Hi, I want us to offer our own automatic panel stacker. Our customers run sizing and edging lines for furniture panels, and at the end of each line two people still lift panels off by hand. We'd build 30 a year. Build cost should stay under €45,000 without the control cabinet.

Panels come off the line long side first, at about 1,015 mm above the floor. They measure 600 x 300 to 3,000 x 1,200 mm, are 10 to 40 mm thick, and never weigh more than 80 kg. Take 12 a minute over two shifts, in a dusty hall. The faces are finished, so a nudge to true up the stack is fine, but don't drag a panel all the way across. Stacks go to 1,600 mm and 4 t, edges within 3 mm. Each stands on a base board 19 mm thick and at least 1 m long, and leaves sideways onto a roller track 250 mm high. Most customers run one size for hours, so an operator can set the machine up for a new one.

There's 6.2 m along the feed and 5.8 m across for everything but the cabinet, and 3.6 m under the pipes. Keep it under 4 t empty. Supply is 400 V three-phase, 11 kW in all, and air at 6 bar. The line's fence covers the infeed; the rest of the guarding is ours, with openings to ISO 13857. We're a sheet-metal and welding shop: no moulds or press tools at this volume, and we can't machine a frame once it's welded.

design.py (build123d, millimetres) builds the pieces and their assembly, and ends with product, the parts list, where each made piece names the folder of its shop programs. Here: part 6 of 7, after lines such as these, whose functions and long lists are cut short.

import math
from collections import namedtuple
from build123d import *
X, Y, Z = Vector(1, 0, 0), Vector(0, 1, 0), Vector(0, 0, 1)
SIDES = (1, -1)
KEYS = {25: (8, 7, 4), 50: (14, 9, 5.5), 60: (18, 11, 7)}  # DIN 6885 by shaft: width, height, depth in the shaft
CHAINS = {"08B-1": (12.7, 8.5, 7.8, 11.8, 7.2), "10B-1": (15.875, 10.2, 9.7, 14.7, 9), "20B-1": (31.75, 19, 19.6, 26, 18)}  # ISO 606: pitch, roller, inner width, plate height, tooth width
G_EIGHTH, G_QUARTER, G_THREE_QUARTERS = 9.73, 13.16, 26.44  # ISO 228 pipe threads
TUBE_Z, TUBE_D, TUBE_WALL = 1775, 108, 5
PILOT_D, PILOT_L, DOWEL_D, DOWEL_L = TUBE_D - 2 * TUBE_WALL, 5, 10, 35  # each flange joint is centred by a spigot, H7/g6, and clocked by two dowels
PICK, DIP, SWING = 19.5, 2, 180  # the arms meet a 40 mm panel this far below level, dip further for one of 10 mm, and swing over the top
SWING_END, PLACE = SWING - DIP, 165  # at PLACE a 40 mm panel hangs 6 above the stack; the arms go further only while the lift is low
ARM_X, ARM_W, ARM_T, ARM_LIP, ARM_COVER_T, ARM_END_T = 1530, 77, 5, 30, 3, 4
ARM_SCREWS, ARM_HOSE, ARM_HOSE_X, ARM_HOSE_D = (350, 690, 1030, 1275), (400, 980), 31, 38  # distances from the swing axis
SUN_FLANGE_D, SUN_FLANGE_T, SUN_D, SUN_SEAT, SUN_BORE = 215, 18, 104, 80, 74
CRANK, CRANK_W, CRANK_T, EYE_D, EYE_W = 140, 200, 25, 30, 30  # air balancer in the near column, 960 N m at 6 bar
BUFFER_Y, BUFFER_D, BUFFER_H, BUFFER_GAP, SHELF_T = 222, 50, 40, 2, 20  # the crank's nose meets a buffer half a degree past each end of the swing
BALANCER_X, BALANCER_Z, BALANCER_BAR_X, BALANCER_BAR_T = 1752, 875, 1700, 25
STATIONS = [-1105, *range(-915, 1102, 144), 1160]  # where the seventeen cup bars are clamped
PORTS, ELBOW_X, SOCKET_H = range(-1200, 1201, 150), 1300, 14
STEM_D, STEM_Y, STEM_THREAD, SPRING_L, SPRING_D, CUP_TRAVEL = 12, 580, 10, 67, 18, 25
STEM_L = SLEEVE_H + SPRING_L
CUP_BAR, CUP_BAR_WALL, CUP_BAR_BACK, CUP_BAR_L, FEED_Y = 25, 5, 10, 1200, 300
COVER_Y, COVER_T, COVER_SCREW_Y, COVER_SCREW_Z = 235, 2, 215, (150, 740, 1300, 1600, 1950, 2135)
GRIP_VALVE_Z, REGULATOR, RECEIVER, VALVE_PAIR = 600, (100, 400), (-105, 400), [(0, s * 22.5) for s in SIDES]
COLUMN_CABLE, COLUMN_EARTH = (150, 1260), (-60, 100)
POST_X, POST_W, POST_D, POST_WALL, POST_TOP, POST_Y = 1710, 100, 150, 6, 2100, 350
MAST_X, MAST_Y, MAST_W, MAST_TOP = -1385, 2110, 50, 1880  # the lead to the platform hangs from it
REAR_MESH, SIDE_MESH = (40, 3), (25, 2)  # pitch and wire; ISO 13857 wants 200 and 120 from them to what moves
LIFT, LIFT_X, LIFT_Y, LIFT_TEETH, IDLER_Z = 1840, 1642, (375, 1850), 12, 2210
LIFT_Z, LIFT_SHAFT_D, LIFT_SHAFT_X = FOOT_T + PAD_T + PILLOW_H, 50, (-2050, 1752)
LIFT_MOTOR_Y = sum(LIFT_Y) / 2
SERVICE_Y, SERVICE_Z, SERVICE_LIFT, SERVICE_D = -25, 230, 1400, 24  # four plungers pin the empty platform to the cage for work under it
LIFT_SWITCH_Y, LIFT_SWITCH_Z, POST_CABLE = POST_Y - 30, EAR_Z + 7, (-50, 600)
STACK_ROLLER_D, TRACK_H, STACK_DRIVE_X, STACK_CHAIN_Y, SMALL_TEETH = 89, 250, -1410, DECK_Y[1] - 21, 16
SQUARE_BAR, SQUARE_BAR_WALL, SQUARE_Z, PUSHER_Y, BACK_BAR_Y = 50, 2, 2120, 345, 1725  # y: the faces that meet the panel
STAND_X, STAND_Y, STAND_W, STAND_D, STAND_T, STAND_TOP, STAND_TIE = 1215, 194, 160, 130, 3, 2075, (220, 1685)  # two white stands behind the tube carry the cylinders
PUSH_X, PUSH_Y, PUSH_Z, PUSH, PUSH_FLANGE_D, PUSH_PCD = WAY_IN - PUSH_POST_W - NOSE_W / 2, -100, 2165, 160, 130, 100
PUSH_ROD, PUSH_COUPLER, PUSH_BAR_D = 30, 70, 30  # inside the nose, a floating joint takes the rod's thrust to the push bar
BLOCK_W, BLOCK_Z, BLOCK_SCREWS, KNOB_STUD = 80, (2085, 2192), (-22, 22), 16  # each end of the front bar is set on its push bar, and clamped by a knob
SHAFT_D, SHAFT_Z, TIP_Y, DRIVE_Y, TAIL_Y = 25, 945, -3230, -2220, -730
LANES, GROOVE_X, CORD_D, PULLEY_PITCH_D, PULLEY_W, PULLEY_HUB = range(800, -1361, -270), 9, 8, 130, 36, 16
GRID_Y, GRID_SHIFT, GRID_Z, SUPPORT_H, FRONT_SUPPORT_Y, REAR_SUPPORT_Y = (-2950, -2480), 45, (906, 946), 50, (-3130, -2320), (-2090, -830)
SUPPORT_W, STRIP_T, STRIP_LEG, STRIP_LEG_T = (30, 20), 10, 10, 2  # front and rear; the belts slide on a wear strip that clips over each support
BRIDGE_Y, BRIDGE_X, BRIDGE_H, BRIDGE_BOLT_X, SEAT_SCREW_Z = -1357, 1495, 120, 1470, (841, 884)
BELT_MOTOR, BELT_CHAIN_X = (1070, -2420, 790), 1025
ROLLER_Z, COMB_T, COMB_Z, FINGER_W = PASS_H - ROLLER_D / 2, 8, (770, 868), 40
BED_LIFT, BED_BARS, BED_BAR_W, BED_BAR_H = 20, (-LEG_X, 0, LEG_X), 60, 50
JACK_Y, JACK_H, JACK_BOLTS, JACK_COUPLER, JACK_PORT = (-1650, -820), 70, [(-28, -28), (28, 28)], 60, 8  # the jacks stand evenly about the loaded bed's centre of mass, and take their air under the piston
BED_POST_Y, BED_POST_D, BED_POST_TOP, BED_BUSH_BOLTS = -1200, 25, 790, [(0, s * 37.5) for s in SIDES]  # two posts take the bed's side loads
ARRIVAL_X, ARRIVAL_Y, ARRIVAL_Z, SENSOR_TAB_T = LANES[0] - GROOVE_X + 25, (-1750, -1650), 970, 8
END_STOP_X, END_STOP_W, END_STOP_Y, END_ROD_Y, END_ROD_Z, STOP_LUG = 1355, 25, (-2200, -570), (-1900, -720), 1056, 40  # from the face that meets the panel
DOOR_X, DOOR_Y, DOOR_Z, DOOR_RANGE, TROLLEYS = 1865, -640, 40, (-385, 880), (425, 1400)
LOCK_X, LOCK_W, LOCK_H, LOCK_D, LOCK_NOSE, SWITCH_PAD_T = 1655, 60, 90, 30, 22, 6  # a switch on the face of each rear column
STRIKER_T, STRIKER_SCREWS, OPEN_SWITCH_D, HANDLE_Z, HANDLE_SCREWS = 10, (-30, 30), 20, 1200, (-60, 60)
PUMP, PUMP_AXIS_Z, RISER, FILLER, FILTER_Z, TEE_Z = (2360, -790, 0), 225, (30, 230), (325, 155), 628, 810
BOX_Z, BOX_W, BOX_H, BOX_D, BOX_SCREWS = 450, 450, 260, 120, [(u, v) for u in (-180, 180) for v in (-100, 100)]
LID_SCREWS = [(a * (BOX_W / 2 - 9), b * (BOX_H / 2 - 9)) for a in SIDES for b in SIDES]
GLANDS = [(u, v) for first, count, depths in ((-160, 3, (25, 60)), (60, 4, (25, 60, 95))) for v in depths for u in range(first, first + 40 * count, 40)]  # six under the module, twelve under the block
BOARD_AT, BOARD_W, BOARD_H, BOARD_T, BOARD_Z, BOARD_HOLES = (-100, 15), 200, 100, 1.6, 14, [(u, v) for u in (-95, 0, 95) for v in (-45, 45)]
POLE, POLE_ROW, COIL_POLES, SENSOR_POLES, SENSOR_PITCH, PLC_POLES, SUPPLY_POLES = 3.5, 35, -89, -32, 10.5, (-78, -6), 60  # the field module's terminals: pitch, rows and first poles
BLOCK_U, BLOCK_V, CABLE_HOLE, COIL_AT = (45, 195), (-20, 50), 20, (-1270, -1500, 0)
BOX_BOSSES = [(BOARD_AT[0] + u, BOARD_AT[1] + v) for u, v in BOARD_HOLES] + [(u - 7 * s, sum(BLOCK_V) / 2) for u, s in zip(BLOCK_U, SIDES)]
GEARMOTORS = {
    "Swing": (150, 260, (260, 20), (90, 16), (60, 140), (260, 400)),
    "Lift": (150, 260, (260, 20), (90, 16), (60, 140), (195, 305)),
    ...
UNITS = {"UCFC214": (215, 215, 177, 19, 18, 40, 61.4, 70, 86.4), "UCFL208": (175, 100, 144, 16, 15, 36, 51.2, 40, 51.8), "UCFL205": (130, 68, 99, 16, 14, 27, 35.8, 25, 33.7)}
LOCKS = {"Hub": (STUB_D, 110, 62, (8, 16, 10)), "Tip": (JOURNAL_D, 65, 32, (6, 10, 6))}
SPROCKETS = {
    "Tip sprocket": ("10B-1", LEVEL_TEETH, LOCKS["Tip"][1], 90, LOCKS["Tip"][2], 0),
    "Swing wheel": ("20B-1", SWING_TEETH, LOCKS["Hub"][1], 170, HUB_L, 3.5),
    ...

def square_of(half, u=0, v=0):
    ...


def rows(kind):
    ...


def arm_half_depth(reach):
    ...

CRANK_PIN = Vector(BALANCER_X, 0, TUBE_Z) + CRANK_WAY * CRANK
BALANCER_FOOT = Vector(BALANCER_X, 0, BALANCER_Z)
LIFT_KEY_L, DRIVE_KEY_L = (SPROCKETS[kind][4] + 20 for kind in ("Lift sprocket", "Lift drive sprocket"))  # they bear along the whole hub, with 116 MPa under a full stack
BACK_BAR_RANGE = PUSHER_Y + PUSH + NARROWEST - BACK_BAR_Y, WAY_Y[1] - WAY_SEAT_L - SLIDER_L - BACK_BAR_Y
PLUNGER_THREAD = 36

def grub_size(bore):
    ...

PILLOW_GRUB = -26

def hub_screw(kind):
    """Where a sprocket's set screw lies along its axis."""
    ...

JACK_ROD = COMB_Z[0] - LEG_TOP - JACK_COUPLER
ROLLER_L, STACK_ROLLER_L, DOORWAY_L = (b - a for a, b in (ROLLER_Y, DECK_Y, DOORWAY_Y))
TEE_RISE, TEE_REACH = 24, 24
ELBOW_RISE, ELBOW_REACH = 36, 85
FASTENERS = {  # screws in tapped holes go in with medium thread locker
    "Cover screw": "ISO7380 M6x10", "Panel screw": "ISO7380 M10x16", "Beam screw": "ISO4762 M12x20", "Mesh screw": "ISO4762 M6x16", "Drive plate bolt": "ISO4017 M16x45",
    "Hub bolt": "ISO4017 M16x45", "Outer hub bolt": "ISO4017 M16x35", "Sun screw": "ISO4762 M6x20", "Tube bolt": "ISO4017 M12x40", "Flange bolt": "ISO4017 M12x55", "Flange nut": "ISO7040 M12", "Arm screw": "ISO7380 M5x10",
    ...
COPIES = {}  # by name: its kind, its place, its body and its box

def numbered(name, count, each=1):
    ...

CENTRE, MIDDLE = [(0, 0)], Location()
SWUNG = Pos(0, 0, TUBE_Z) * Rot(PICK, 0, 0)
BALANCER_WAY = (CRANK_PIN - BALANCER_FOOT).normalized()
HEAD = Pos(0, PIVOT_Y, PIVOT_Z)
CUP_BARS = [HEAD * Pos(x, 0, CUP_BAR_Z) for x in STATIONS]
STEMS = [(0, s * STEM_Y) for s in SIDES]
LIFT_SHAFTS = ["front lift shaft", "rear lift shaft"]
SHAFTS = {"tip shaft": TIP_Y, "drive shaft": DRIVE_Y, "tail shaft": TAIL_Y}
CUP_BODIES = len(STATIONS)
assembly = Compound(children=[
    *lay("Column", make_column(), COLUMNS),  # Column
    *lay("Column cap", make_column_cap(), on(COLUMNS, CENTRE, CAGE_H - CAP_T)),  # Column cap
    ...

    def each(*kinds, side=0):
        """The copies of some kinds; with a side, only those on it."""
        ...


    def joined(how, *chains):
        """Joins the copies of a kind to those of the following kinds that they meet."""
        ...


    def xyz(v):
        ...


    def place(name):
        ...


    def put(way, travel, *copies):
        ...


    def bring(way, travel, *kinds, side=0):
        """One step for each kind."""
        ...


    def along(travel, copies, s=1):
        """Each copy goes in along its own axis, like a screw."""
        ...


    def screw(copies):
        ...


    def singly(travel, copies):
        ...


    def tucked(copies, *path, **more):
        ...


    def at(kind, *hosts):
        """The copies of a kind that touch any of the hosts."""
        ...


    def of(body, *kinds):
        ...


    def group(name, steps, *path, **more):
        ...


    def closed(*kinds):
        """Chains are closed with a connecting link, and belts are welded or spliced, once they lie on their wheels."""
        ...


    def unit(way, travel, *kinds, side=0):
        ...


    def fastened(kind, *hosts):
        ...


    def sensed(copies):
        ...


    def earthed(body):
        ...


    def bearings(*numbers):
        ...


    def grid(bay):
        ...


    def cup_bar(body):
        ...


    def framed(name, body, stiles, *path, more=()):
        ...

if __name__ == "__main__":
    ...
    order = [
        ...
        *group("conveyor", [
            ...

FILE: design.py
            *group("bridge", [*bring(Z, 50, "Bridge", "Rear support"), *bring(X, 50, "Sensor tab"), *sensed(each("Arrival cell"))], Z * 200), *along(140, each("Bridge screw")),
            *grid("Near"), *grid("Middle"), *grid("Far"), *bring(Z, 30, "Front strip", "Rear strip"), *singly(45, [name for name in each("Grid screw") if name != "Grid screw-10"]), *along(120, ["Grid screw-10"]),
            *put(X, 50, *bearings(13)), *put(-X, 50, *bearings(4)), *put(Z, 150, *bearings(1, 2, 3, 5, 6, 7, 8, 9, 10, 11)), *tucked(bearings(12), Z * -110, Y * -170, X * 30, Z * -500),
            *[step for name in each("Bearing bolt") for step in (along(120, [name]) if name in at("Bearing bolt", *bearings(12)) else screw([name]))],
            *screw(each("Side bearing bolt")), *singly(150, each("Side bearing nut")),
            *bring(Z, 200, "Pulley"), *bring(Z, 200, "Pinned sprocket"), *bring(X, 3200, "Tip shaft", "Drive shaft"), *bring(-X, 2800, "Tail shaft"),
            *bring(Z, 80, "Spring pin"), *singly(20, each("Small grub")), *screw(each("Pulley grub")), *closed("Belt chain", "Front belt", "Rear belt"),
            *unit(Z, 150, "Table axle", "Table roller"), *fastened("Roller screw", *each("Table axle")),
            *group("back stop", [*bring(Z, 50, "Back stop"), *along(30, each("Stop plug"))], Z * 100), *along(60, each("Stop screw")),
            *[step for k in (1, 2) for step in group(f"stop bracket {k}", [*put(Z, 50, f"Stop bracket-{k}"), *put(Z, 50, f"Stop lug-{k}")], Z * 100)], *screw(each("Bracket screw")), *[step for name in each("Bracket nut") for step in tucked([name], Z * -20, X * -60, Y * 70, Z * 200)],
            *group("end stop", [*bring(Z, 50, "End stop"), *bring(X, 50, "Stop rod"), *along(40, at("Stop nut", "End stop-1"))], X * -200, Z * 150), *screw(each("Stop nut")[2:]), *along(40, each("Stop lever")),
        ], Y * -3000), *earthed("frame"),
        *group("head", [
            *bring(Z, 50, "Manifold"), *put(X, 50, "Spine plate-1"), *put(-X, 50, "Spine plate-2"), *bring(-Z, 80, "Spine chord"), *bring(Z, 30, "Hose socket"), *along(30, each("Manifold tee", "Hose elbow", "Knob")),
            *bring(Y, 800, "Cross bar"), *along(70, each("Cross bar screw")), *put(Y, 100, "Corner sleeve-1", "Corner sleeve-3"), *put(-Y, 100, "Corner sleeve-2", "Corner sleeve-4"),
            *[step for k, s in enumerate(SIDES) for step in group(f"long bar {k + 1}", [
                *put(Z, 50, f"Long bar-{k + 1}"), *put(X, 2700, *at("Station clamp", f"Long bar-{k + 1}")), *put(X, 100, f"Corner sleeve-{5 + k}"), *put(-X, 100, f"Corner sleeve-{7 + k}"),
                *along(30, at("Station lever", f"Long bar-{k + 1}")), *along(40, at("Ball bush", *at("Station clamp", f"Long bar-{k + 1}"))),
            ], Z * -100)], *screw(each("Corner bolt")), *screw(each("Corner nut")), *along(30, each("Bar plug")),
            *[step for body in numbered("cups", CUP_BODIES) for step in group(body, cup_bar(body), Z * -220)], *screw(each("Stem nut")),
        ], Z * 600), *singly(160, each("Journal screw")),
        *bring(Z, 50, "Beacon"), *screw(each("Panel nut")), *bring(X, 50, "Column cover"), *bring(-X, 50, "Upper cover", "Top cover"), *along(30, each("Cover grommet")),
        *group("lower cover", [*bring(Z, 50, "Lower cover"), *bring(-X, 150, "Terminal box"), *along(130, each("Box screw")), *screw(each("Box nut"))], X * -250),
        *fastened("Cover screw", *each("Column cover", "Top cover", "Upper cover", "Lower cover")), *bring(-X, 1200, "Trunk plug"), *bring(-X, 150, "Terminal block", "Field module"), *screw(each("Board screw")),
        *bring(-X, 80, "Box lid"), *screw(each("Lid screw")), *along(60, each("Open switch", "Door switch", "High switch")), *screw(each("Switch screw")), *screw(each("Lock screw")),
        *group("mast", [*bring(Z, 50, "Mast foot", "Mast"), *along(30, each("Mast plug"))], Y * 300),
        *group("mesh", [
            *bring(Z, 50, "Small foot", "Tall mesh stile"), *bring(Y, 50, "Long mesh rail", "Mesh rail", "Mesh stile"), *bring(-Y, 50, "Mesh spacer", "Mesh tab", "Mesh plate"), *bring(Y, 50, "Mesh", "Tall mesh"),
            *[step for s in SIDES for step in bring(X * -s, 50, "Side mesh", side=s)], *along(30, each("Mesh plug")),
        ], Y * 300), *along(330, each("Mesh screw")),
        *unit(Y, 50, "Station", "Stop button", "Push button", side=1), *unit(-X, 50, "Station", "Stop button", "Push button", side=-1), *screw(each("Station screw")),

        *group("doorway", [*unit(Z, 50, "Doorway axle", "Doorway roller"), *bring(-Z, 300, "Doorway bracket"), *screw(of("frame", "Stack roller bolt"))], Z * 20, X * 400),
        *framed("guard", "frame", each("Guard stile"), Z * 2300, more=[*bring(-X, 30, "Divider"), *along(55, each("Guard screw")[4:])]), *along(55, each("Guard screw")[:4]),
        *framed("door", "door", each("Door stile", "Lock stile"), Z * 35, X * 250, more=[*group("striker", [*bring(Z, 50, "Striker"), *bring(-X, 30, "Striker tube")], X * -30), *bring(X, 30, "Handle"), *screw(each("Stile screw")), *unit(Z, 50, "Door track", "Trolley")]), *screw(each("Track screw")),
        *group("header", [*bring(Z, 50, "Header"), *put(-Y, 50, "Header end-1"), *put(Y, 50, "Header end-2")], Z * 250), *fastened("Cover screw", "Header-1"),
        *unit(X, 500, "Pump", "Filler cap", "Pump motor", "Pump riser", "Filter bowl", "Pump knob"),
    ]

    STEEL, ALUMINIUM, PROFILES = "mild steel S235", "aluminium 6061-T6", "aluminium 6063-T6"
    WHITE, GREY, DARK = "#f1f1ec paint", "#9a9d9f paint", "#2b2d30 paint"
    MADE = {
        (STEEL, WHITE): "Column, Nut bar, Short nut bar, Buffer shelf, Column cap, Column foot, Post foot, Bearing foot, Post, Rear post, Side beam, Beam end, Rear beam, Front panel, Panel lug, Column cover, Top cover, Upper cover, Lower cover, "
                        "Near shell, Far shell, Switch pad, Guard pad, Beam cover, Mesh rail, Long mesh rail, Mesh stile, Tall mesh stile, Mesh spacer, Mesh tab, Mesh plate, Small foot, Post sleeve, Rear sleeve, Balancer bar, Bearing pad, Guide bar, Lift stop, "
                        "Front hood, Rear hood, Stand, Stand foot, Stand tie, Plate pad, Striker, Striker tube, Door guide, Header",
        (STEEL, GREY): "Half tube, Tube flange, Spigot flange, Near arm, Far arm, Arm tip plate, Arm root plate, Arm cover, Drive plate, Bearing plate, Doorway bracket, Lift motor bracket, Lift tube, Yoke, Corner link, Corner arm, Rear ear, Chain anchor, Chain guide, Deck beam, Deck tie, Switch flag, Front roller rail, "
                       "Rear roller rail, Near side, Far side, Side cap, Table beam, Cross beam, Leg, Leg cap, Leg slide, Leg foot, Leg tie, Belt arm, Inner belt arm, Tail cheek, Motor plate, Stop post",
        (STEEL, DARK): "Journal plate, Spine plate, Manifold, Hose socket, Spine chord, Near upright, Far upright, Way seat, Mast, Mast foot, Cylinder post, Cylinder nose, Cylinder flange, Valve plate, Front bar, Eye post, Eye block, Back bar, Slider, Thread pad, "
                       "Near grid bar, Middle grid bar, Far grid bar, Front support, Rear support, Sensor tab, Bridge, Bridge seat, Bed bar, Front comb, Rear comb, Back stop, Stop bracket, Stop lug, End stop, Header end",
        (STEEL, "blackened steel"): "Sun hub, Keeper, Flat pulley, Flat idler, Shoe shim, Way, Push bar",
        (STEEL, "steel"): "Crank, Crank hub, Stub flange",
        ("alloy steel 42CrMo4", "steel"): "Stub shaft, Balancer stub",
        ("structural steel S355", "steel"): "Journal, Lift stub, Lift drive stub, Crank pin, Balancer pin, Idler pin, Belt pin, Bed post",
        ("steel C45", "steel"): "Tip shaft, Drive shaft, Tail shaft",
        ("hardened shaft steel", "chrome"): "Stem, Stop rod",
        ("stainless steel 303", "stainless steel"): "Stem sleeve",
        ("stainless spring steel 301", "stainless steel"): "Stem spring",
        ("phosphor bronze", "bronze"): "Guide shoe",
        ("acetal (POM)", "black plastic"): "Push shoe",
        (ALUMINIUM, "aluminium"): "Pulley",
        (ALUMINIUM, DARK): "Clamp block",
        (ALUMINIUM, "#55585b paint"): "Divider",
        (PROFILES, "aluminium"): "Cross bar, Long bar, Cup bar, Door stile, Lock stile, Guard stile, Door rail, Guard rail, Door head",
        (PROFILES, "#1e1f21 paint"): "Corner sleeve",
        (PROFILES, "black anodised aluminium"): "Station clamp",
        ("acrylic", "clear"): "Upper pane",
        ("acrylic", "#ececf0 plastic"): "Lower pane",
    }
    pieces = {kind: {"folder": kind.lower().replace(" ", "_"), "material": material, "finish": finish} for (material, finish), kinds in MADE.items() for kind in kinds.split(", ")}
    pieces["Stop rod"]["folder"], pieces["Mast foot"]["folder"] = "stem", "small_foot"
    pieces |= {kind: {"bought": code} for kind, code in (FASTENERS | {"Washer": "ISO7089 M16", "Dowel": f"ISO2338 {DOWEL_D}x{DOWEL_L}"}).items()}

    def thread(d, a, b, male=False, pitch=None):
        return {"male": male, "d": d, "pitch": pitch or {3: 0.5, 5: 0.8, 6: 1, 8: 1.25, 10: 1.5, 12: 1.75, 16: 2, G_EIGHTH: 0.907, G_QUARTER: 1.337, G_THREE_QUARTERS: 1.814}[d], "from": xyz(a), "to": xyz(b)}

    def tapped(d, z0, z1, spots=CENTRE, male=False, pitch=None):
        return [thread(d, (u, v, z0), (u, v, z1), male, pitch) for u, v in spots]

    for kind in ("Stem", "Stop rod"):
        pieces[kind]["threads"] = tapped(8, 0, STEM_THREAD, male=True) + tapped(8, STEM_L + 2 * STEM_THREAD, STEM_L + STEM_THREAD, male=True)
    pieces["Cup bar"]["threads"] = tapped(8, CUP_BAR / 2, CUP_BAR / 2 - CUP_BAR_BACK, STEMS)

    def buy(name, material, finish, grams, threads=None):
        """grams: of each kind that belongs to the unit."""
        for kind, mass in grams.items():
            pieces[kind] = {"bought": name, "material": material, "finish": finish, "grams": mass}
            if threads and kind in threads:
                pieces[kind]["threads"] = threads[kind]

    def hub_thread(kind):
        _, _, bore, hub, *_ = SPROCKETS[kind]
        return [thread(grub_size(bore), (bore / 2, 0, hub_screw(kind)), (hub / 2, 0, hub_screw(kind)))]

    def ring_thread(unit):
        *_, hub, height, bore, ring = UNITS[unit]
        return [thread(grub_size(bore), (bore / 2, 0, (hub + height) / 2), (ring / 2, 0, (hub + height) / 2))]

    for kind, name, masses in (
        ("Swing", "helical-bevel gear motor 400 V 5.5 kW, 30:1, with 24 V brake and encoder", (56000, 6000, 45000, 10000)),
        ("Lift", "helical-bevel gear motor 400 V 2.2 kW, 197:1, with 24 V brake and encoder", (68000, 7000, 21000, 6000)),
        ("Stack", "worm gear motor 400 V 0.55 kW, 40:1", (5200, 800, 7500)),
        ("Roller", "worm gear motor 400 V 0.55 kW, 7.5:1", (3500, 700, 9000)),
        ("Belt", "helical gear motor 400 V 0.55 kW, 16:1", (6000, 800, 9000)),
    ):
        half, d = GEARMOTORS[kind][3]
        buy(name, "cast iron", "#25272a paint", dict(zip([f"{kind} {part}" for part in ("gearbox", "output", "motor", "brake")], masses)), {f"{kind} gearbox": tapped(d, 0, -3 * d, square_of(half))})
    for kind, name, masses in (("Swing", "UCFC214", (5400, 1400)), ("Tip", "UCFL208", (900, 600)), ("Shaft", "UCFL205", (400, 200))):
        buy(f"flange bearing unit {name}", "cast iron", "#5d6f78 paint", dict(zip((f"{kind} bearing", f"{kind} bearing ring"), masses)), {f"{kind} bearing ring": ring_thread(name)})
    buy("pillow block UCP210", "cast iron", "#5d6f78 paint", {"Pillow block": 1900, "Pillow ring": 800}, {"Pillow ring": tapped(10, LIFT_SHAFT_D / 2, 31.25, [(PILLOW_GRUB, 0)])})
    for (kind, (chain, teeth, bore, *_)), mass in zip(SPROCKETS.items(), (1100, 29000, 3600, 1900, 6600, 2900, 2100, 320)):
        fixing = {"Tip sprocket": "", "Swing wheel": "", "Idler": " with bush"}.get(kind, " with keyway")
        buy(f"{'double ' * (len(rows(kind)) - 1)}sprocket {chain}, {teeth} teeth, bore {bore}{fixing}", "steel", "blackened steel", {kind: mass}, {kind: hub_thread(kind)} if fixing == " with keyway" else None)
    for kind, torque, mass in (("Hub", 7000, 2500), ("Tip", 900, 470)):
        buy(f"keyless locking assembly {LOCKS[kind][0]} x {LOCKS[kind][1]}, self-centring, {torque} N m", "steel", "steel", {f"{kind} lock": mass})
    buy("sprocket 08B-1, 16 teeth, bore 25 with cross hole", "steel", "blackened steel", {"Pinned sprocket": 320})
    buy("spring pin ISO 8752 8x45", "spring steel", "blackened steel", {"Spring pin": 11})
    buy(f"plate sprocket 10B-1, 24 teeth, bore {SUN_SEAT}", "steel", "blackened steel", {"Sun sprocket": 420})
    for kind, chain, mass in (("Levelling", "10B-1 with two turnbuckles,", 2750), ("Swing", "20B-1", 8700), ("Lift", "20B-1 with turnbuckle,", 16600), ("Lift drive", "20B-1", 7300), ("Stack", "08B-1", 4000), ("Belt", "08B-1", 490)):
        buy(f"roller chain {chain} ISO 606, for the {kind.lower()}", "steel", "blackened steel", {f"{kind} chain": mass})
    for kind, shaft, length, mass in (("Lift", LIFT_SHAFT_D, LIFT_KEY_L, 86), ("Lift drive", LIFT_SHAFT_D, DRIVE_KEY_L, 155)):
        buy(f"parallel key DIN 6885 A {KEYS[shaft][0]}x{KEYS[shaft][1]}x{length}", "steel", "steel", {f"{kind} key": mass})
    buy("round polyurethane belt 8 x 2250", "TPU", "#c8683c plastic", {"Front belt": 135})  # both are stretched by 8%, and welded in place
    buy("round polyurethane belt 8 x 3140", "TPU", "#c8683c plastic", {"Rear belt": 189})
    buy("flat belt 40 x 3, 5900 long", "rubber", "black rubber", {"Flat belt": 800})
    buy("snub roller 40 x 48 on a stud axle", "steel", "zinc steel", {"Snub roller": 220, "Snub axle": 130}, {"Snub axle": tapped(8, 0, 22)})
    buy("conveyor roller 50 x 1560", "steel", "zinc steel", {"Table roller": 3000, "Table axle": 1900}, {"Table axle": tapped(8, 0, 22) + tapped(8, ROLLER_L, ROLLER_L - 22)})
    buy("conveyor roller 89 x 1150 with sprocket 08B", "steel", "zinc steel", {"Stack roller": 8150, "Stack axle": 2830}, {"Stack axle": tapped(10, 0, 22) + tapped(10, STACK_ROLLER_L, STACK_ROLLER_L - 22)})
    buy("conveyor roller 89 x 1190", "steel", "zinc steel", {"Doorway roller": 8200, "Doorway axle": 2900}, {"Doorway axle": tapped(10, 0, 22) + tapped(10, DOORWAY_L, DOORWAY_L - 22)})
    buy("wrapped bronze bush 50 x 55 x 40 with graphite", "bronze", "bronze", {"Post bush": 140})
    buy("wrapped bronze bush 25 x 28 x 50 with graphite", "bronze", "bronze", {"Idler bush": 52})
    for kind, (a, b), width in zip(("Front", "Rear"), (FRONT_SUPPORT_Y, REAR_SUPPORT_Y), SUPPORT_W):
        buy(f"clip-on wear strip PE-UHMW for a bar of {width}, {b - a} long", "HDPE", "black plastic", {f"{kind} strip": round(0.0094 * (width + 8) * (b - a))})
    buy("linear ball bush LM12UU, 12 x 21 x 30", "steel", "steel", {"Ball bush": 30})
    buy("self-aligning flange bush 25, two holes", "aluminium", "aluminium", {"Bed bush": 150}, {"Bed bush": tapped(8, 0, -20, BED_BUSH_BOLTS)})
    buy("polyurethane buffer 50 x 40, M10", "TPU", "#d9a441 plastic", {"Buffer": 110}, {"Buffer": tapped(10, 2 - SHELF_T, 0, male=True)})
    buy("index plunger M24x2, pin 16, with rest position", "steel", "blackened steel", {"Plunger": 280}, {"Plunger": tapped(SERVICE_D, -PLUNGER_THREAD, 0, male=True, pitch=2)})
    for kind, d, length, mass in (("Push", 16, PUSH_COUPLER, 400), ("Jack", 10, JACK_COUPLER, 200)):
        buy(f"floating joint M{d}", "steel", "zinc steel", {f"{kind} coupler": mass}, {f"{kind} coupler": tapped(d, -1.5 * d, 0, male=True) + tapped(d, length, length - 2.5 * d)})
    buy("bridge handle 120, M6", "PA6", "black plastic", {"Handle": 60}, {"Handle": tapped(6, 0, 14, [(0, y) for y in HANDLE_SCREWS])})
    buy("air cylinder 125 x 250, 10 bar, with eyes", "aluminium", "aluminium", {"Balancer barrel": 8500, "Balancer rod": 4500})
    buy("air receiver 10 l, 11 bar, with non-return and safety valve", "steel", "#3b6fb5 paint", {"Receiver": 6500}, {"Receiver": tapped(8, 0, 18, VALVE_PAIR)})
    buy("round air cylinder 63 x 160, 10 bar, with flange and reed switch", "aluminium", "#e4e0d0 paint", {"Push cylinder": 1500, "Push rod": 750}, {"Push rod": tapped(16, PUSH_ROD + 28, PUSH_ROD, male=True)})
    buy("compact air cylinder 63 x 20, single-acting, 10 bar, with reed switches", "aluminium", "aluminium", {"Jack": 1200, "Jack rod": 300}, {"Jack": tapped(8, 0, 28, JACK_BOLTS), "Jack rod": tapped(10, JACK_ROD, JACK_ROD - 20)})
    buy("vacuum bellows cup 40, G1/8, with flow check valve", "rubber NBR", "black rubber", {"Cup": 20}, {"Cup": tapped(G_EIGHTH, 7.5, 0, male=True)})
    buy("push-in fitting G1/8 for 8 mm tube", "brass", "nickel", {"Feed fitting": 14}, {"Feed fitting": tapped(G_EIGHTH, -5, 0, male=True)})
    buy("push-in tee G1/4 for 8 mm tube", "brass", "#8a5a48 paint", {"Manifold tee": 35}, {"Manifold tee": tapped(G_QUARTER, -7, 0, male=True)})
    buy("hose elbow G3/4 with cuff for 40 mm hose", "aluminium", "aluminium", {"Hose elbow": 190}, {"Hose elbow": tapped(G_THREE_QUARTERS, -10, 0, male=True)})
    for kind, size, mass in (("Bar", "100 x 40", 45), ("Cup bar", "25 x 25", 4), ("Beam", "150 x 100", 130), ("Mesh", "30 x 30", 9), ("Mast", "50 x 50", 22), ("Post", "60 x 40", 22), ("Support", "50 x 30", 15), ("Stop", "50 x 40", 20)):
        buy(f"ribbed end plug {size}", "rubber NBR", "black rubber", {f"{kind} plug": mass})
    buy("flange nut M8 DIN 6923", "steel", "zinc steel", {"Stem nut": 7, "Stop nut": 7}, {"Stem nut": tapped(8, 0, 8), "Stop nut": tapped(8, 0, 8)})
    for kind, d, stud, mass in (("Station", 6, 12, 30), ("Stop", 8, 20, 70)):
        buy(f"clamping lever M{d}x{stud}", "zinc", "black paint", {f"{kind} lever": mass}, {f"{kind} lever": tapped(d, 0, stud, male=True)})
    buy("adjustable clamping lever M8x20", "zinc", "black paint", {"Bar lever": 70}, {"Bar lever": tapped(8, 0, 20, male=True)})
    buy(f"flat clamping knob 80, M10x{KNOB_STUD}", "PA6", "black plastic", {"Clamp knob": 90}, {"Clamp knob": tapped(10, 0, KNOB_STUD, male=True)})
    buy("mushroom knob 50 on a stem, M8", "PA6", "black plastic", {"Knob": 70}, {"Knob": tapped(8, -14, 0, male=True)})
    buy("5/2 solenoid valve block 24 V 3 W with regulator", "aluminium", "#25272a paint", {"Push valve": 650}, {"Push valve": tapped(8, 0, 18, VALVE_PAIR)})
    buy("3/2 vacuum solenoid valve 24 V 8 W, normally open, with vacuum switch", "aluminium", "#25272a paint", {"Grip valve": 1800}, {"Grip valve": tapped(8, 0, 18, VALVE_PAIR)})
    buy("3/2 solenoid valve 24 V 3 W", "aluminium", "#25272a paint", {"Bed valve": 450}, {"Bed valve": tapped(8, 0, 18, VALVE_PAIR)})
    buy("3/2 safety exhaust valve 24 V 3 W with soft start", "aluminium", "#25272a paint", {"Dump valve": 500}, {"Dump valve": tapped(8, 0, 18, VALVE_PAIR)})
    buy("air filter and regulator G1/4, 10 bar, with gauge", "aluminium", "aluminium", {"Regulator": 480}, {"Regulator": tapped(8, 0, 18, VALVE_PAIR)})
    buy("inductive switch M12, non-flush, range 8 mm, 24 V PNP", "brass", "nickel", {"Limit switch": 25}, {"Limit switch": tapped(12, 0, -40, male=True, pitch=1)})
    for kind, name in (("Photocell", "polarised retro-reflective photocell M12, 3 m"), ("Arrival cell", "diffuse photocell M12, 100 mm")):
        buy(f"{name}, 24 V PNP", "brass", "nickel", {kind: 25}, {kind: tapped(12, 0, -40, male=True, pitch=1)})
    buy("prism reflector 20 with spigot", "acrylic", "red plastic", {"Reflector": 4})
    buy("inductive safety switch 24 V, two channels", "PA6", "black plastic", {"Open switch": 120})
    buy("guard lock 24 V 6 W with spring bolt, two channels and escape release", "PA6", "black plastic", {"Door switch": 450})
    buy("inductive block switch 24 V PNP, flush, range 7 mm", "PA6", "black plastic", {"High switch": 260})
    buy("beacon 24 V 3 W", "PC", "#e8e4d8 plastic", {"Beacon": 180}, {"Beacon": tapped(22, -14, 0, male=True, pitch=1.5)})
    buy("control station with emergency stop and push button, two contacts each", "PC", "#e8c22a plastic", {"Station": 220, "Stop button": 70, "Push button": 40})
    buy("panel nut M22x1.5", "PA6", "black plastic", {"Panel nut": 5}, {"Panel nut": tapped(22, 0, 7, pitch=1.5)})
    buy(f"terminal box {BOX_W} x {BOX_H} x {BOX_D} with glands", "aluminium", "light grey paint", {"Terminal box": 4200, "Box lid": 1250}, {"Terminal box": tapped(5, BOX_D, BOX_D - 16, LID_SCREWS) + tapped(3, BOARD_Z, BOARD_Z - 9, BOX_BOSSES)})
    buy("terminal block 400 V 32 A, two decks on a rail, with earth terminals and two varistors", "PA6", "grey plastic", {"Terminal block": 700})
    buy("field interface module 24 V 6.3 A, fused, with 8 outputs (lamp and freewheel diode) and 12 three-wire inputs", "PA6", "green plastic", {"Field module": 260})
    buy("connector plug 400 V 35 A, with signal poles", "aluminium", "light grey paint", {"Trunk plug": 650})
    buy("ring terminal M6 for 6 mm2", "copper", "zinc steel", {"Earth lug": 3})
    for kind, hole, wall in (("Hose", ARM_HOSE_D, ARM_T), ("Cover", CABLE_HOLE, COVER_T), ("Post", CABLE_HOLE, POST_WALL)):
        buy(f"grommet for a hole of {hole} in a wall of {wall}", "rubber EPDM", "black rubber", {f"{kind} grommet": 4})
    buy("sliding door track with two trolleys", "steel", "zinc steel", {"Door track": 5500, "Trolley": 250}, {"Trolley": tapped(8, -18, -5, male=True)})
    for kind, (pitch, wire), panel, mass in (("Mesh", REAR_MESH, "870 x 2440", 5900), ("Tall mesh", REAR_MESH, "1540 x 2440", 10500), ("Side mesh", SIDE_MESH, "222 x 2090", 920)):
        buy(f"welded wire mesh {pitch} x {pitch} x {wire}, {panel}", "steel", WHITE, {kind: mass})
    buy("rotary vane vacuum pump 63 m3/h, 400 V 1.5 kW, with non-return valve, filter and gauge", "cast iron", "#b9bbb8 paint", {"Pump": 52000, "Filler cap": 60, "Pump motor": 22000, "Pump riser": 5000, "Filter bowl": 500, "Pump knob": 80})
    for kind, finish in (("Pump riser", "zinc steel"), ("Filter bowl", "clear"), ("Pump knob", "black plastic"), ("Filler cap", "black plastic"), ("Stop button", "red plastic"), ("Push button", "black plastic"), ("Push rod", "chrome"), ("Balancer rod", "chrome"), ("Shaft bearing ring", "steel")):
        pieces[kind]["finish"] = finish

    WELDS = [
        ("Column", "Column foot", "Column cap", "Post", "Side beam", "Panel lug", "Balancer bar", "Nut bar", "Short nut bar", "Buffer shelf"), ("Balancer bar", "Balancer pin"),
        *[(post, "Column foot", "Post foot", "Side beam", "Guide bar", "Lift stop", "Post sleeve", "Rear sleeve") for post in ("Post", "Rear post")], ("Side beam", "Beam end", "Idler pin", "Guide bar", "Lift stop"),
        ("Switch pad", "Near shell", "Far shell"), ("Guard pad", "Far shell"), ("Way seat", "Near upright", "Far upright"), ("Door guide", "Column foot"), ("Bearing pad", "Column foot", "Post foot", "Bearing foot"),
        ("Mesh rail", "Mesh stile", "Tall mesh stile", "Mesh"), ("Long mesh rail", "Tall mesh stile", "Tall mesh"), ("Mesh spacer", "Mesh stile", "Mesh tab", "Side mesh"), ("Mesh plate", "Mesh stile"), ("Small foot", "Tall mesh stile"), ("Mast", "Mast foot"),
        ("Half tube", "Tube flange", "Spigot flange"), ("Stub flange", "Stub shaft", "Balancer stub"), ("Crank", "Crank pin", "Crank hub"), ("Journal", "Journal plate"), ("Spine plate", "Manifold", "Spine chord"), ("Manifold", "Hose socket"),
        *[(arm, "Arm tip plate", "Arm root plate") for arm in ("Near arm", "Far arm")],
        ("Lift tube", "Lift stub", "Lift drive stub"), ("Deck beam", "Yoke", "Deck tie", "Front roller rail", "Rear roller rail", "Chain guide", "Corner link", "Switch flag"), ("Corner arm", "Corner link", "Rear ear"), ("Chain anchor", "Yoke", "Rear ear"),
        ("Stand", "Stand foot", "Stand tie", "Plate pad"), ("Cylinder post", "Cylinder nose", "Valve plate"), ("Cylinder nose", "Cylinder flange"),
        ("Front bar", "Eye post", "Eye block"), ("Slider", "Back bar", "Thread pad"), ("Striker", "Striker tube"),
        *[(side, "Side cap", "Table beam", "Cross beam") for side in ("Near side", "Far side")], ("Stop bracket", "Stop lug"),
        ("Table beam", "Side cap", "Leg cap", "Belt arm", "Inner belt arm", "Motor plate", "Stop post"), ("Cross beam", "Belt arm", "Inner belt arm", "Tail cheek", "Motor plate"), ("Leg", "Leg cap", "Leg tie"), ("Leg tie", "Bed post"), ("Leg slide", "Leg foot"),
        ("Front support", "Near grid bar", "Middle grid bar", "Far grid bar"), ("Rear support", "Bridge", "Sensor tab"), ("Bed bar", "Front comb", "Rear comb"), ("Rear comb", "Belt pin"), ("Header", "Header end"),
    ]
    joins = [
        *joined("weld", *WELDS),
        *joined("press", ("Bar plug", "Cross bar", "Long bar"), ("Cup bar plug", "Cup bar"), ("Beam plug", "Rear beam"), ("Mesh plug", "Mesh stile", "Tall mesh stile"), ("Mast plug", "Mast"), ("Post plug", "Cylinder post"), ("Support plug", "Front support"), ("Stop plug", "Back stop")),
        *joined("press", ("Spring pin", "Drive shaft", "Pinned sprocket"), ("Dowel", "Tube flange"), ("Post bush", "Post sleeve", "Rear sleeve"), ("Idler bush", "Flat idler"), ("Ball bush", "Station clamp")),
        *joined("glue", ("Reflector", "Back bar")), *joined("clamp", ("Front strip", "Front support"), ("Rear strip", "Rear support")),
        *joined("press", ("Hub lock", "Stub shaft", "Balancer stub", "Swing wheel", "Crank hub"), ("Tip lock", "Journal", "Tip sprocket")),
        *[[pane, of(COPIES[pane].body, "Door rail", "Guard rail")[k], "rests"] for k, kind in enumerate(("Lower pane", "Upper pane")) for pane in each(kind)],  # each also lies in the grooves of the other three bars, with play
        *joined("snap", ("Hose grommet", "Near arm", "Far arm"), ("Cover grommet", "Upper cover"), ("Post grommet", "Post")),
    ]

    def hinge(name, carrier, at, axis=X, **more):
        return {"name": name, "type": "hinge", "on": carrier, "moves": name, "at": xyz(at), "axis": xyz(axis), **more}

    def slide(name, carrier, at, axis, low, high, **more):
        return {**hinge(name, carrier, at, axis, **more), "type": "slide", "range": [low, high]}

    def belt(follows, drive, a, b, band, **more):
        return {"follows": follows, "drive": drive, "between": [a, b], "belt": band, **more}

    STROKE = (CRANK_PIN - BALANCER_FOOT).length - (TUBE_Z - BALANCER_Z)
    joints = [
        hinge("swing", "frame", (0, 0, TUBE_Z), -X, moves="arms", range=[-DIP, SWING_END]),
        hinge("head", "arms", HEAD.position, -X, range=[-SWING_END, DIP]),
        hinge("swing motor", "frame", place("Swing pinion-1"), -X),
        hinge("balancer", "frame", BALANCER_FOOT),
        slide("balancer rod", "balancer", CRANK_PIN, BALANCER_WAY, round(-STROKE - CRANK - 25, 1), round(CRANK - STROKE - 55, 1)),
        *[slide(body, "head", bar.position, Z, 0, CUP_TRAVEL) for body, bar in zip(numbered("cups", CUP_BODIES), CUP_BARS)],
        slide("lift", "frame", (0, LIFT_MOTOR_Y, TRACK_H), Z, 0, LIFT, moves="platform"),
        *[hinge(body, "frame", (0, y, LIFT_Z)) for body, y in zip(LIFT_SHAFTS, LIFT_Y)],
        hinge("lift motor", "frame", place("Lift pinion-1")),
        *[hinge(COPIES[name].body, "frame", place(name)) for name in each("Idler")],
        hinge("stack motor", "platform", place("Light sprocket-1"), Y),
        *[hinge(COPIES[name].body, "platform", place(name), Y) for name in each("Stack roller")],
        hinge("doorway roller", "frame", place("Doorway roller-1"), Y),
        slide("squaring", "frame", (0, PUSHER_Y, SQUARE_Z), Y, 0, PUSH, moves="pusher"),
        slide("back bar", "frame", (0, BACK_BAR_Y, SQUARE_Z), Y, *BACK_BAR_RANGE, holds_by=["Bar lever-1", "Way-1"]),
        *[hinge(body, "frame", (0, y, SHAFT_Z)) for body, y in SHAFTS.items()],
        hinge("belt motor", "frame", BELT_MOTOR),
        slide("bed", "frame", (0, BRIDGE_Y, COMB_Z[0]), Z, -BED_LIFT, 0),
        hinge("roller motor", "bed", place("Flat pulley-1"), Y),
        hinge("flat idler", "bed", place("Flat idler-1"), Y),
        *[hinge(COPIES[name].body, "bed", place(name), Y) for name in each("Table roller", "Snub roller")],
        slide("end stop", "frame", place("Stop lug-1"), X, STOP_LUG - STEM_L, 0, holds_by=["Stop lever-1", "Stop rod-1"]),
        slide("door", "frame", place("Trolley-1"), Y, *DOOR_RANGE, holds_by="hand"),
    ]
    couples = [
        *[belt("head", "swing", f"Tip sprocket-{k}", f"Sun sprocket-{k}", f"Levelling chain-{k}", ratio=-1) for k in (1, 2)],  # the sun stands still on the column, and the chain rolls round it
        *[belt("swing motor", "swing", "Swing pinion-1", "Swing wheel-1", name) for name in each("Swing chain")],
        *[belt(LIFT_SHAFTS[0], "lift", f"Lift sprocket-{k}", f"Chain anchor-{k}", f"Lift chain-{k}", ratio=round(-360 / LIFT_TEETH / CHAINS["20B-1"][0], 4)) for k in (1, 2)],  # all four chains are pinned to the platform and travel with it
        belt("lift motor", LIFT_SHAFTS[0], "Lift pinion-1", "Lift drive sprocket-1", "Lift drive chain-1"),
        belt(LIFT_SHAFTS[1], "lift motor", "Lift drive sprocket-2", "Lift pinion-2", "Lift drive chain-2"),
        *[belt(f"idler {k}", COPIES[f"Lift sprocket-{k}"].body, f"Idler-{k}", f"Lift sprocket-{k}", f"Lift chain-{k}") for k in range(1, 5)],
        *[belt(COPIES[name].body, "stack motor", name, "Light sprocket-1", "Stack chain-1") for name in each("Stack roller")],
        belt("drive shaft", "belt motor", "Pinned sprocket-1", "Light sprocket-2", "Belt chain-1"),
        belt("tip shaft", "drive shaft", "Pulley-1", f"Pulley-{len(LANES) + 1}", "Front belt-1"),
        belt("tail shaft", "drive shaft", f"Pulley-{2 * len(LANES) + 1}", f"Pulley-{len(LANES) + 1}", "Rear belt-1"),
        *[belt(COPIES[name].body, "roller motor", name, "Flat pulley-1", "Flat belt-1") for name in each("Flat idler", "Snub roller")],
        *[belt(COPIES[name].body, "roller motor", name, "Flat pulley-1", "Flat belt-1", crossed=True) for name in each("Table roller")],
    ]
    drives = [
        {"joint": "swing", "by": ["Swing gearbox-1", "Swing output-1"], "rated": 3000, "peak": 4500, "speed": 170, "brake": True},  # 36 N m x 30 x 3, less losses; full speed at 87 Hz
        {"joint": "lift", "by": ["Lift gearbox-1", "Lift output-1"], "rated": 49500, "peak": 74000, "speed": 37, "brake": True},  # 14.7 N m x 197 x 1.25 on a radius of 61 mm, less losses
        {"joint": "stack motor", "by": ["Stack gearbox-1", "Stack output-1"], "rated": 100, "peak": 200, "speed": 210, "brake": False},
        {"joint": "roller motor", "by": ["Roller gearbox-1", "Roller output-1"], "rated": 24, "peak": 48, "speed": 1120, "brake": False},
        {"joint": "belt motor", "by": ["Belt gearbox-1", "Belt output-1"], "rated": 56, "peak": 112, "speed": 525, "brake": False},
        {"joint": "squaring", "by": ["Push cylinder-1", "Push rod-1"], "rated": 800, "peak": 3700, "speed": 300, "brake": False},  # both cylinders together, turned down to 1.3 bar
        {"joint": "bed", "by": ["Jack-1", "Jack rod-1"], "rated": 5600, "peak": 7400, "speed": 60, "brake": False},  # all four jacks together, at 4.5 and 6 bar
    ]

    def cable(d, finish, *points):
        """A point lies on the frame unless it comes with the name of a body."""
        return {"d": d, "finish": finish, "through": [[p[0], xyz(p[1])] if isinstance(next(iter(p)), str) else ["frame", xyz(p)] for p in points]}

    def straight(a, b):
        """A run that is clipped every 150 mm; the clips are left out."""
        count = math.ceil((Vector(b) - Vector(a)).length / 150)
        return [Vector(a) + (Vector(b) - Vector(a)) * k / count for k in range(count + 1)]

    def lying(d, *spots):
        return [(x, y, d / 2 + 1) for x, y in spots]

    def spot(name, u, v, w):
        return COPIES[name].body, (COPIES[name].place * Pos(u, v, w)).position

    def arm_hoses(s):
        """From a grip valve in a loop to the arm, through the arm, and in a second loop to the head."""
        def in_arm(reach, rise):
            return "arms", (SWUNG * Pos(s * (ARM_X + ARM_HOSE_X), -reach, rise - arm_half_depth(reach))).position

        root, tip = ARM_HOSE
        slack = [(1590, 0, 760), (1552, 10, 852), (1460, 30, 890), (1368, 60, 852), (1330, 90, 760), (1325, 120, 600), (1287, 135, 468), (1195, 145, 430), (1103, 135, 468), (1065, 115, 560),
                 (1075, 70, 800), (1180, 0, 1020), (1380, -90, 1150), (1520, -200, 1230), (1560, -290, 1330)]  # it pays out as the arm goes over
        elbow = f"Hose elbow-{1 + (s < 0)}"
        hung = [(1530, -1045, 1185), (1490, -1150, 1128), (1465, -1290, 1112)] if s > 0 else [(1510, -1150, 1150), (1470, -1330, 1115)]
        loop = [(1455, -1430, 1150), (1445, -1520, 1260), (1435, -1520, 1380), (1410, -1450, 1480)] if s > 0 else [(1465, -1550, 1160), (1465, -1685, 1240), (1460, -1670, 1380), (1420, -1570, 1495)]
        return [
            cable(32, HOSE, (s * 1590, 0, GRIP_VALVE_Z + 45), *[(s * x, y, z) for x, y, z in slack],
                  in_arm(root, -100), in_arm(root, -25), in_arm(root, 20), in_arm(root + 45, 105), in_arm(root + 150, 135), in_arm(tip - 150, 135), in_arm(tip - 45, 105), in_arm(tip, 20), in_arm(tip, -25)),
            cable(40, HOSE, in_arm(tip, -10), in_arm(tip + 8, -45), in_arm(tip + 60, -100), *[(body, (s * x, y, z)) for body, points in (("arms", hung), ("head", loop)) for x, y, z in points],
                  spot(elbow, 0, -ELBOW_REACH - 50, ELBOW_RISE), spot(elbow, 0, -ELBOW_REACH, ELBOW_RISE)),
        ]

    def branch(k, s):
        tee, fitting = f"Manifold tee-{k + 1}", f"Feed fitting-{2 * k + 1 + (s < 0)}"
        return cable(8, BLACK, spot(tee, 0, s * TEE_REACH, TEE_RISE), spot(tee, 0, s * 70, TEE_RISE + 4), ("head", HEAD.position + Vector((PORTS[k] + STATIONS[k]) / 2, s * 210, 130)),
                     ("head", HEAD.position + Vector(STATIONS[k], s * (FEED_Y - 8), -20)), spot(fitting, 0, 0, 70), spot(fitting, 0, 0, 20))

    def gland(k, pole=None):
        """Out through a gland, from the terminal block or from a pole of the field module. Thin leads share one with a multi-hole seal."""
        u, v = GLANDS[k]
        way = [spot("Terminal box-1", u, -BOX_H / 2 - drop, v) for drop in (-18, 25, 70)]
        if pole is None:
            return [*[spot("Terminal block-1", u, BLOCK_V[0] - drop, min(v, 70)) for drop in (0, 30)], *way]
        return [spot("Field module-1", pole, -POLE_ROW - 3, 5), spot("Field module-1", pole, -BOARD_H / 2 - 5, 9), *way]

    def coil(k):
        """Grip valves 1 and 2, push valves 3 and 4, bed valve 5, beacon 6, dump valve 7."""
        return COIL_POLES + (2 * k - 1.5) * POLE

    def sensor(k):
        """Limit switches 1 to 4, reed switches of the pusher 8 and 9, of the bed 10 and 11."""
        return SENSOR_POLES + POLE + (k - 1) * SENSOR_PITCH

    def floor_lead(k, pole, d, *points, finish="black rubber"):
        """From a gland round the far column's foot, and on behind the front panel."""
        lane = (GLANDS[k][0] - GLANDS[0][0]) / 4
        start = gland(k, pole)
        x, y, _ = start[-1][1]
        return cable(d, finish, *start, (x, y - 25, 100), *lying(d, (x, y - 140), (-1870 - lane / 3, -330 - lane / 2), (-1720, -360 - lane / 2), (-1570 + lane / 2, -330 - lane / 4), (-1500 + lane / 2, -200)), *points)

    def up_stand(s, d, x, *points):
        """Across the floor to a stand, and up its face."""
        face = STAND_Y - 8
        return [*lying(d, *([(-1200, -30), (0, 100), (x - 200, 140)] if s > 0 else [(-1400, -60)])), (s * (x - 30 * s), 150, 40), *straight((s * x, face, 200), (s * x, face, 1620)), *points]

    def column_lead(pole, *points):
        y, z = -COLUMN_CABLE[0], COLUMN_CABLE[1]
        return cable(5, BLACK, *gland(2, pole), (-1865, 0, 205), (-1875, -200, 215), (-1875, -245, 320), *straight((-1875, -245, 450), (-1875, -245, z - 130)), (-1872, y - 20, z - 25), (-1845, y, z), (-1815, y, z), *points)

    def along_far_beam(d, start, *points):
        """Up the far column, and back along its side beam."""
        return cable(d, WHITE_LEAD, *start, (-1865, -170, 215), (-1875, -250, 300), *straight((-1875, -255, 450), (-1875, -255, 2150)), *straight((-1850, -50, 2280), (-1850, 1500, 2280)), *points)

    def over_the_top(*points):
        """On behind the rear beam to the door's side."""
        return along_far_beam(6, gland(7), *straight((-1850, 1650, 2280), (-1850, 1980, 2280)), (-1845, 2050, 2265), (-1820, 2055, 2255), *straight((-1780, 2055, 2250), (1500, 2055, 2250)), *points)

    def terminals(kind, out=0, side=-1):
        d = GEARMOTORS[kind][5][0]
        return spot(f"{kind} motor-1", side * (0.28 * d + out), 0.6 * d, 22 + 0.28 * d)

    def rear_end(kind, out=0):
        return spot(f"{kind} brake-1", 0, 0, GEARMOTORS[kind][5][1] + 110 + out)

    BLACK, WHITE_LEAD, EARTH, AIR, HOSE, FLOOR_HOSE = "black rubber", "#d9dad6 plastic", "#9db83a plastic", "#3b6fb5 plastic", "#d8d5d6 plastic", "#b8aeb0 plastic"
    COIL = [Vector(COIL_AT) + (X * (380 + 37 * (k // 4 % 5))).rotate(Axis.Z, 45 * k) + Z * (8 + 2 * k) for k in range(3, 68)]
    # Supply, from the cabinet through three trunk cables (brake motors, small motors, signals) to the terminal box:
    #   400 V three-phase, 25 A, with a breaker for each motor; 24 V DC, 6.3 A, fused on the field module; air, 6 bar.
    #   Earth goes with each motor's cable, on from there to the platform and the bed, and on a lead of its own to each column and to the conveyor.
    # Motors, each on a 4-core cable of its own, with its driver in the cabinet:
    #   swing 5.5 kW, 19 A in delta, inverter of 29 A peak with braking resistor, 4 x 4; lift 2.2 kW, 5 A, inverter with braking resistor, 4 x 2.5;
    #   table rollers and belts 0.55 kW, 1.5 A each, inverters, so that they creep up to their stops, 4 x 1.5; stack rollers 0.55 kW, 1.5 A, and pump 1.5 kW, 3.5 A, contactors, 4 x 1.5.
    # Brakes, 2 A and 1.7 A, straight from the terminal block: each is switched on its DC side and has a varistor, no diode, so it falls within 60 ms. Encoders share their brake's cable.
    # Field module, 24 V:
    #   outputs for two grip valves (0.33 A), two push valves, bed valve, beacon and dump valve (0.13 A), each with lamp and freewheel diode;
    #   inputs for two swing and two lift limit switches, and reed switches for pusher back (both ends), bed up and bed down; the swing waits for these four.
    # Vacuum switches, guard lock, open switch and both stations pass through the terminal block.
    # Air, through the dump valve to a regulator on each column: the near one feeds the balancer's receiver and its push valve, the far one its push valve and the bed valve with four jacks.
    # Two safety circuits of two channels each; either stops its drives, drops their brakes and then takes the torque off. The pump runs on and the grip valves stay open.
    #   1: both stop buttons, the line's fence and the guard lock with the door shut and bolted, for swing, lift, belts, table rollers and dump valve. The bolt is drawn only at standstill with the lift down.
    #   2: both stop buttons, the open switch, the lift's low switch and the push button beside the door, while it is held, for the stack rollers alone.
    cables = [
        *arm_hoses(1), *arm_hoses(-1),
        *[branch(k, s) for k in range(len(STATIONS)) for s in SIDES],
        cable(38, FLOOR_HOSE, spot("Pump riser-1", -115, -75, TEE_Z), (2255, -740, 770), (2200, -780, 560), (2165, -820, 280), (2155, -1010, 70),
              *lying(38, (2151, -1285), (2085, -1676), (1876, -1959), (1585, -2092), (1263, -2069), (949, -1843), (727, -1487), (590, -1043), (440, -535), (250, -100), (-300, 60), (-1000, 40)), (-1280, 10, 200), (-1400, 0, 520), (-1550, 0, GRIP_VALVE_Z)),
        cable(38, FLOOR_HOSE, spot("Pump riser-1", -115, 75, TEE_Z), (2240, -400, 880), (2080, -430, 965), (1990, -480, 870), (2015, -480, 686), (2070, -500, 430), (2065, -600, 130),
              *lying(38, (2037, -790), (2001, -1076), (1837, -1289), (1537, -1366), (1189, -1341), (894, -1226), (660, -933), (510, -535), (560, -130), (900, 20)), (1250, 10, 150), (1400, 0, 520), (1550, 0, GRIP_VALVE_Z)),
        *[cable(18, BLACK, *gland(k), (-1900 - 20 * n, -230, 110), *lying(20, (-1930 - 20 * n, -400), (-1700 - 20 * n, -690), (-1400 - 20 * n, -940)), *COIL[24 * n:24 * n + 25], *[spot(f"Trunk plug-{n + 1}", *p) for p in ((-280, 70 - 65 * n, 100), (-150, 0, 30), (-70, 0, 22.5))])
          for n, k in enumerate((13, 16, 17))],
        *[floor_lead(6, None, 5, *lying(5, *lane), *[spot(f"Earth lug-{k}", *p) for p in ((0, -75, 25), (0, -45, 5), (0, -22, 3))], finish=EARTH) for k, lane in ((1, [(-1200, -110), (0, -110), (1500, -80)]), (2, [(-1490, -40), (-1530, 45)]))],
        floor_lead(6, None, 5, *lying(5, (-1200, -170), (-800, -330)), *straight((-720, -440, 200), (-700, -480, 700)), spot("Earth lug-3", 0, -60, 10), spot("Earth lug-3", 0, -22, 3), finish=EARTH),
        cable(5, EARTH, terminals("Stack"), terminals("Stack", 25), *[spot("Earth lug-4", *p) for p in ((-50, -65, 45), (0, -50, 12), (0, -22, 3))]),
        cable(5, EARTH, terminals("Roller"), terminals("Roller", 40), ("bed", (1220, -450, 842)), *[spot("Earth lug-5", *p) for p in ((0, -55, 35), (0, -42, 8), (0, -22, 3))]),
        floor_lead(8, None, 14, *lying(14, (-1200, -170), (0, -190), (473, -322), (901, -255), (1112, -444), (1218, -809), (1167, -1186), (1229, -1448), (1496, -1592), (1787, -1512), (1973, -1160), (2060, -870)), (2150, -800, 250), (2230, -870, 370), spot("Pump motor-1", -66, 141, 88)),
        cable(14, BLACK, *gland(15), (-1990, 100, 200), (-2130, 260, 450), (-2130, 230, 780), terminals("Swing", 60, 1), terminals("Swing", 0, 1)),
        cable(8, BLACK, *gland(10), (-1970, 170, 220), (-2070, 330, 420), (-2050, 640, 660), (-2000, 780, 880), rear_end("Swing", 60), rear_end("Swing")),
        cable(14, BLACK, *gland(14), (-1990, 40, 100), *lying(14, (-2150, 280), (-2300, 700)), (-2330, 900, 250), terminals("Lift", 60), terminals("Lift")),
        cable(8, BLACK, *gland(10), (-1980, 100, 100), *lying(8, (-2120, 260), (-2170, 780)), (-2170, 880, 300), (-2170, 950, 780), rear_end("Lift", 60), rear_end("Lift")),

        cable(12, BLACK, *gland(11), (-2000, 20, 100), *lying(12, (-2200, 350), (-2400, 1100), (-2250, 1950), (-2000, 2090), (-1790, 2100), (-1600, 2105)), (-1460, MAST_Y, 50), *straight((MAST_X - 33, MAST_Y, 200), (MAST_X - 33, MAST_Y, MAST_TOP - 130)),
              (MAST_X - 33, MAST_Y - 15, MAST_TOP - 40), (MAST_X - 25, MAST_Y - 55, MAST_TOP - 25), *straight((MAST_X - 10, MAST_Y - 65, MAST_TOP - 150), (MAST_X - 10, MAST_Y - 65, 600)),
              *[("platform", p) for p in ((-1390, 2045, 400), (-1370, 2040, 270))], terminals("Stack", 40, 1), terminals("Stack", 0, 1)),  # it hangs free from the top of the mast
        floor_lead(9, None, 12, *lying(12, (-1200, -150), (400, -170), (760, -400)), (755, -620, 250), *straight((800, -780, 500), (800, -2050, 500)), (900, -2250, 490), (1100, -2480, 520), (1260, -2540, 680), (1275, -2540, 830), terminals("Belt", 40), terminals("Belt")),
        floor_lead(12, None, 12, *lying(12, (-1200, -130), (500, -150), (1000, -330)), (1180, -380, 300), (1240, -380, 700), terminals("Roller", 50), terminals("Roller")),
        floor_lead(3, coil(5), 5, *lying(5, (-1400, -170), (-1330, -330)), (-1340, -620, 250), (-1370, -900, 490), (-1400, -1300, 560), (-1420, -1485, 800), spot("Bed valve-1", 0, -130, 30), spot("Bed valve-1", 0, -80, 20)),
        *[floor_lead(5, sensor(k), 5, *lying(5, (-1200, -100), (400, -130), (730, -400)), (735, -620, 250), *straight((780, -780, 480), (780, y + 150, 480)), (810, y + 20, 600), spot(cell, 0, 0, -150), spot(cell, 0, 0, -40))
          for k, cell, y in zip((7, 12), each("Arrival cell"), ARRIVAL_Y)],
        *[floor_lead(5, sensor(k), 5, *lying(5, (-1200, -120), (-770, -320)), (-745, -620, 250), (-760, -790, 560), spot("Jack-4", 90, 0, z), spot("Jack-4", 44, 0, z)) for k, z in ((10, 22 + BED_LIFT), (11, 22))],
        floor_lead(3, coil(7), 5, *lying(5, (-1470, 60)), (-1580, 105, 150), spot("Dump valve-1", 0, -130, 20), spot("Dump valve-1", 0, -80, 20)),
        *[floor_lead(3, coil(k), 5, *lying(5, *[(s * x, -60) for x in ((-1200, 0, 1450) if s > 0 else (1480,))]), (s * 1590, -20, 200), spot(f"Grip valve-{k}", 0, -140, 20), spot(f"Grip valve-{k}", 0, -90, 20)) for k, s in enumerate(SIDES, 1)],
        *[floor_lead(6, None, 5, *lying(5, *[(s * x, -70) for x in ((-1200, 0, 1450) if s > 0 else (1470,))]), (s * 1565, -35 * s, 200), spot(f"Grip valve-{k}", -35, -100, 65), spot(f"Grip valve-{k}", -35, -45, 65)) for k, s in enumerate(SIDES, 1)],
        *[floor_lead(1, coil(2 + k), 5, *up_stand(s, 5, 1250, (s * 1260, 140, 1700), spot(f"Push valve-{k}", 0, -125, 15), spot(f"Push valve-{k}", 0, -80, 20))) for k, s in enumerate(SIDES, 1)],
        *[floor_lead(4, sensor(4 + k), 5, *up_stand(s, 5, 1150, (s * 1148, 186, 1800), (s * 1146, 186, 1950), *loop, spot(f"Photocell-{k}", 0, 0, -62), spot(f"Photocell-{k}", 0, 0, -40)))
          for k, s, loop in ((1, 1, [(1135, 170, 2030), (1100, 140, 2030), (1080, 130, 1940), (1075, 170, 1900), (1085, 205, 1990), ("pusher", (1100, 205, 2085))]),
                             (2, -1, [(-1150, 170, 2080), (-1170, 130, 2170), (-1150, 170, 2215), ("pusher", (-1112, 245, 2215)), ("pusher", (-1110, 255, 2175)), ("pusher", (-1110, 222, 2140))]))],
        *[floor_lead(4, sensor(7 + k), 5, *up_stand(s, 5, 1280, (s * 1310, 170, 1780), (s * 1345, 130, 1900), (s * 1370, 125, 2020), (s * 1400, 95, 2100), (s * 1405, -20, 2125), (s * 1365, -110, 2135), (s * 1375, -240, 2155),
                                                    spot(f"Push cylinder-{k}", -68, 0, -185), spot(f"Push cylinder-{k}", -46, 0, -192))) for k, s in enumerate(SIDES, 1)],
        *[column_lead(sensor(k), (-1785, -175, 1290), *way, spot(f"Limit switch-{k}", 0, 0, -65), spot(f"Limit switch-{k}", 0, 0, -40))
          for k, way in ((1, [(-1710, -185, 1380), (-1695, -160, 1520)]), (2, [(-1700, -160, 1350), (-1680, 0, 1420), (-1690, 200, 1560), (-1700, 233, 1670)]))],
        column_lead(coil(6), (-1790, -190, 1310), *straight((-1770, -250, 1450), (-1770, -250, 2100)), spot("Beacon-1", 0, 0, -70), spot("Beacon-1", 0, 0, -14)),
        cable(5, BLACK, *gland(0, sensor(3)), (-1860, 205, 225), (-1862, 248, 300), (-1860, 250, 500), *[(x, POST_Y + POST_CABLE[0], POST_CABLE[1]) for x in (-1850, -1820, -1795)],
              *straight((-1775, 315, POST_CABLE[1] - 60), (-1780, LIFT_SWITCH_Y, LIFT_SWITCH_Z + 45)), spot("Limit switch-3", 0, 0, -65), spot("Limit switch-3", 0, 0, -40)),
        along_far_beam(5, gland(0, sensor(4)), (-1835, 1620, 2310), (-1760, 1700, 2316), (-1640, 1730, 2316), (-1606, 1733, 2280), (-1606, 1733, 2160), (-1625, 1730, 2080), spot("High switch-1", 0, -85, 15), spot("High switch-1", 0, -LOCK_H / 2, 15)),
        *[over_the_top((1570, 2060, 2280), (1595, 2020, 2314), (1600, 1950, 2314), (1606, 1900, 2260), (1607, 1790, 2200), (1607, 1738, 2150), *way)
          for way in ([(1625, 1730, 2080), spot("Door switch-1", 0, 85, 15), spot("Door switch-1", 0, LOCK_H / 2, 15)],
                      [(1650, 1735, 2110), (1710, 1720, 2088), *straight((1760, 1620, 2090), (1760, 600, 2090)), spot("Open switch-1", 0, -90, 12), spot("Open switch-1", 0, -35, 10)])],
        over_the_top((1680, 2055, 2230), (1745, 2056, 2150), (1760, 1985, 2070), *straight((1760, 1952, 1950), (1760, 1952, 1400)), spot("Station-1", -22, 100, 22), spot("Station-1", -22, 53, 25)),
        cable(6, BLACK, *gland(7), (-1860, -130, 100), *lying(6, (-1870, -330), (-1700, -520)), (-1590, -600, 250), *straight((-1553, -750, 650), (-1553, -1780, 650)), spot("Station-2", 22, -110, 25), spot("Station-2", 22, -53, 25)),
        *[cable(d, BLACK, *[spot("Terminal block-1", *p) for p in ((u, BLOCK_V[1], 40), (u, BLOCK_V[1] + 22, 40), (u - 30, 100, 40))], spot("Field module-1", pole + 20, 85, 24), spot("Field module-1", pole, 58, 7), spot("Field module-1", pole, POLE_ROW + 3, 5))
          for d, u, pole in ((7, 110, PLC_POLES[0] + 3 * POLE), (8, 90, PLC_POLES[1] + 5 * POLE), (6, 70, SUPPLY_POLES + POLE))],
        cable(10, AIR, *lying(10, (-2300, -500), (-1750, -520), (-1400, -440), (-1300, -200), (-1350, 120)), (-1540, 200, 220), spot("Dump valve-1", 70, -20, 25), spot("Dump valve-1", 30, 0, 25)),
        cable(10, AIR, spot("Dump valve-1", -30, 0, 25), spot("Regulator-2", 25, 0, 25)),
        cable(10, AIR, spot("Dump valve-1", 0, 0, 45), spot("Dump valve-1", 0, -15, 100), (-1480, 80, 170), *lying(10, (-1350, -20), (-1100, -80), (0, -80), (1400, -40)), (1560, 30, 200), spot("Regulator-1", 70, -20, 25), spot("Regulator-1", 25, 0, 25)),
        cable(8, AIR, spot("Regulator-1", 0, 0, 0), spot("Regulator-1", 0, 0, -40), (1720, 110, 520), (1736, 30, 740), spot("Receiver-1", 0, 370, 100), spot("Receiver-1", 0, 305, 100)),
        cable(12, AIR, spot("Receiver-1", 0, 292, 115), spot("Receiver-1", 0, 305, 150), (1800, -120, 900), (1780, -130, 1180), spot("Balancer barrel-1", 0, -125, 410), spot("Balancer barrel-1", 0, -68, 428)),
        *[cable(8, AIR, spot(f"Regulator-{k}", -25, 0, 25), spot(f"Regulator-{k}", -60, 10, 25), spot(f"Regulator-{k}", -65, 40, 85), (s * 1505, 90 + s * 90, 480), (s * 1420, 184, 540), (s * 1290, 184, 660), *straight((s * 1268, 184, 820), (s * 1268, 184, 1620)),
                (s * 1225, 150, 1740), (s * 1170, 100, 1830), spot(f"Push valve-{k}", -85 * s, 0, 22), spot(f"Push valve-{k}", -45 * s, 0, 22)) for k, s in enumerate(SIDES, 1)],
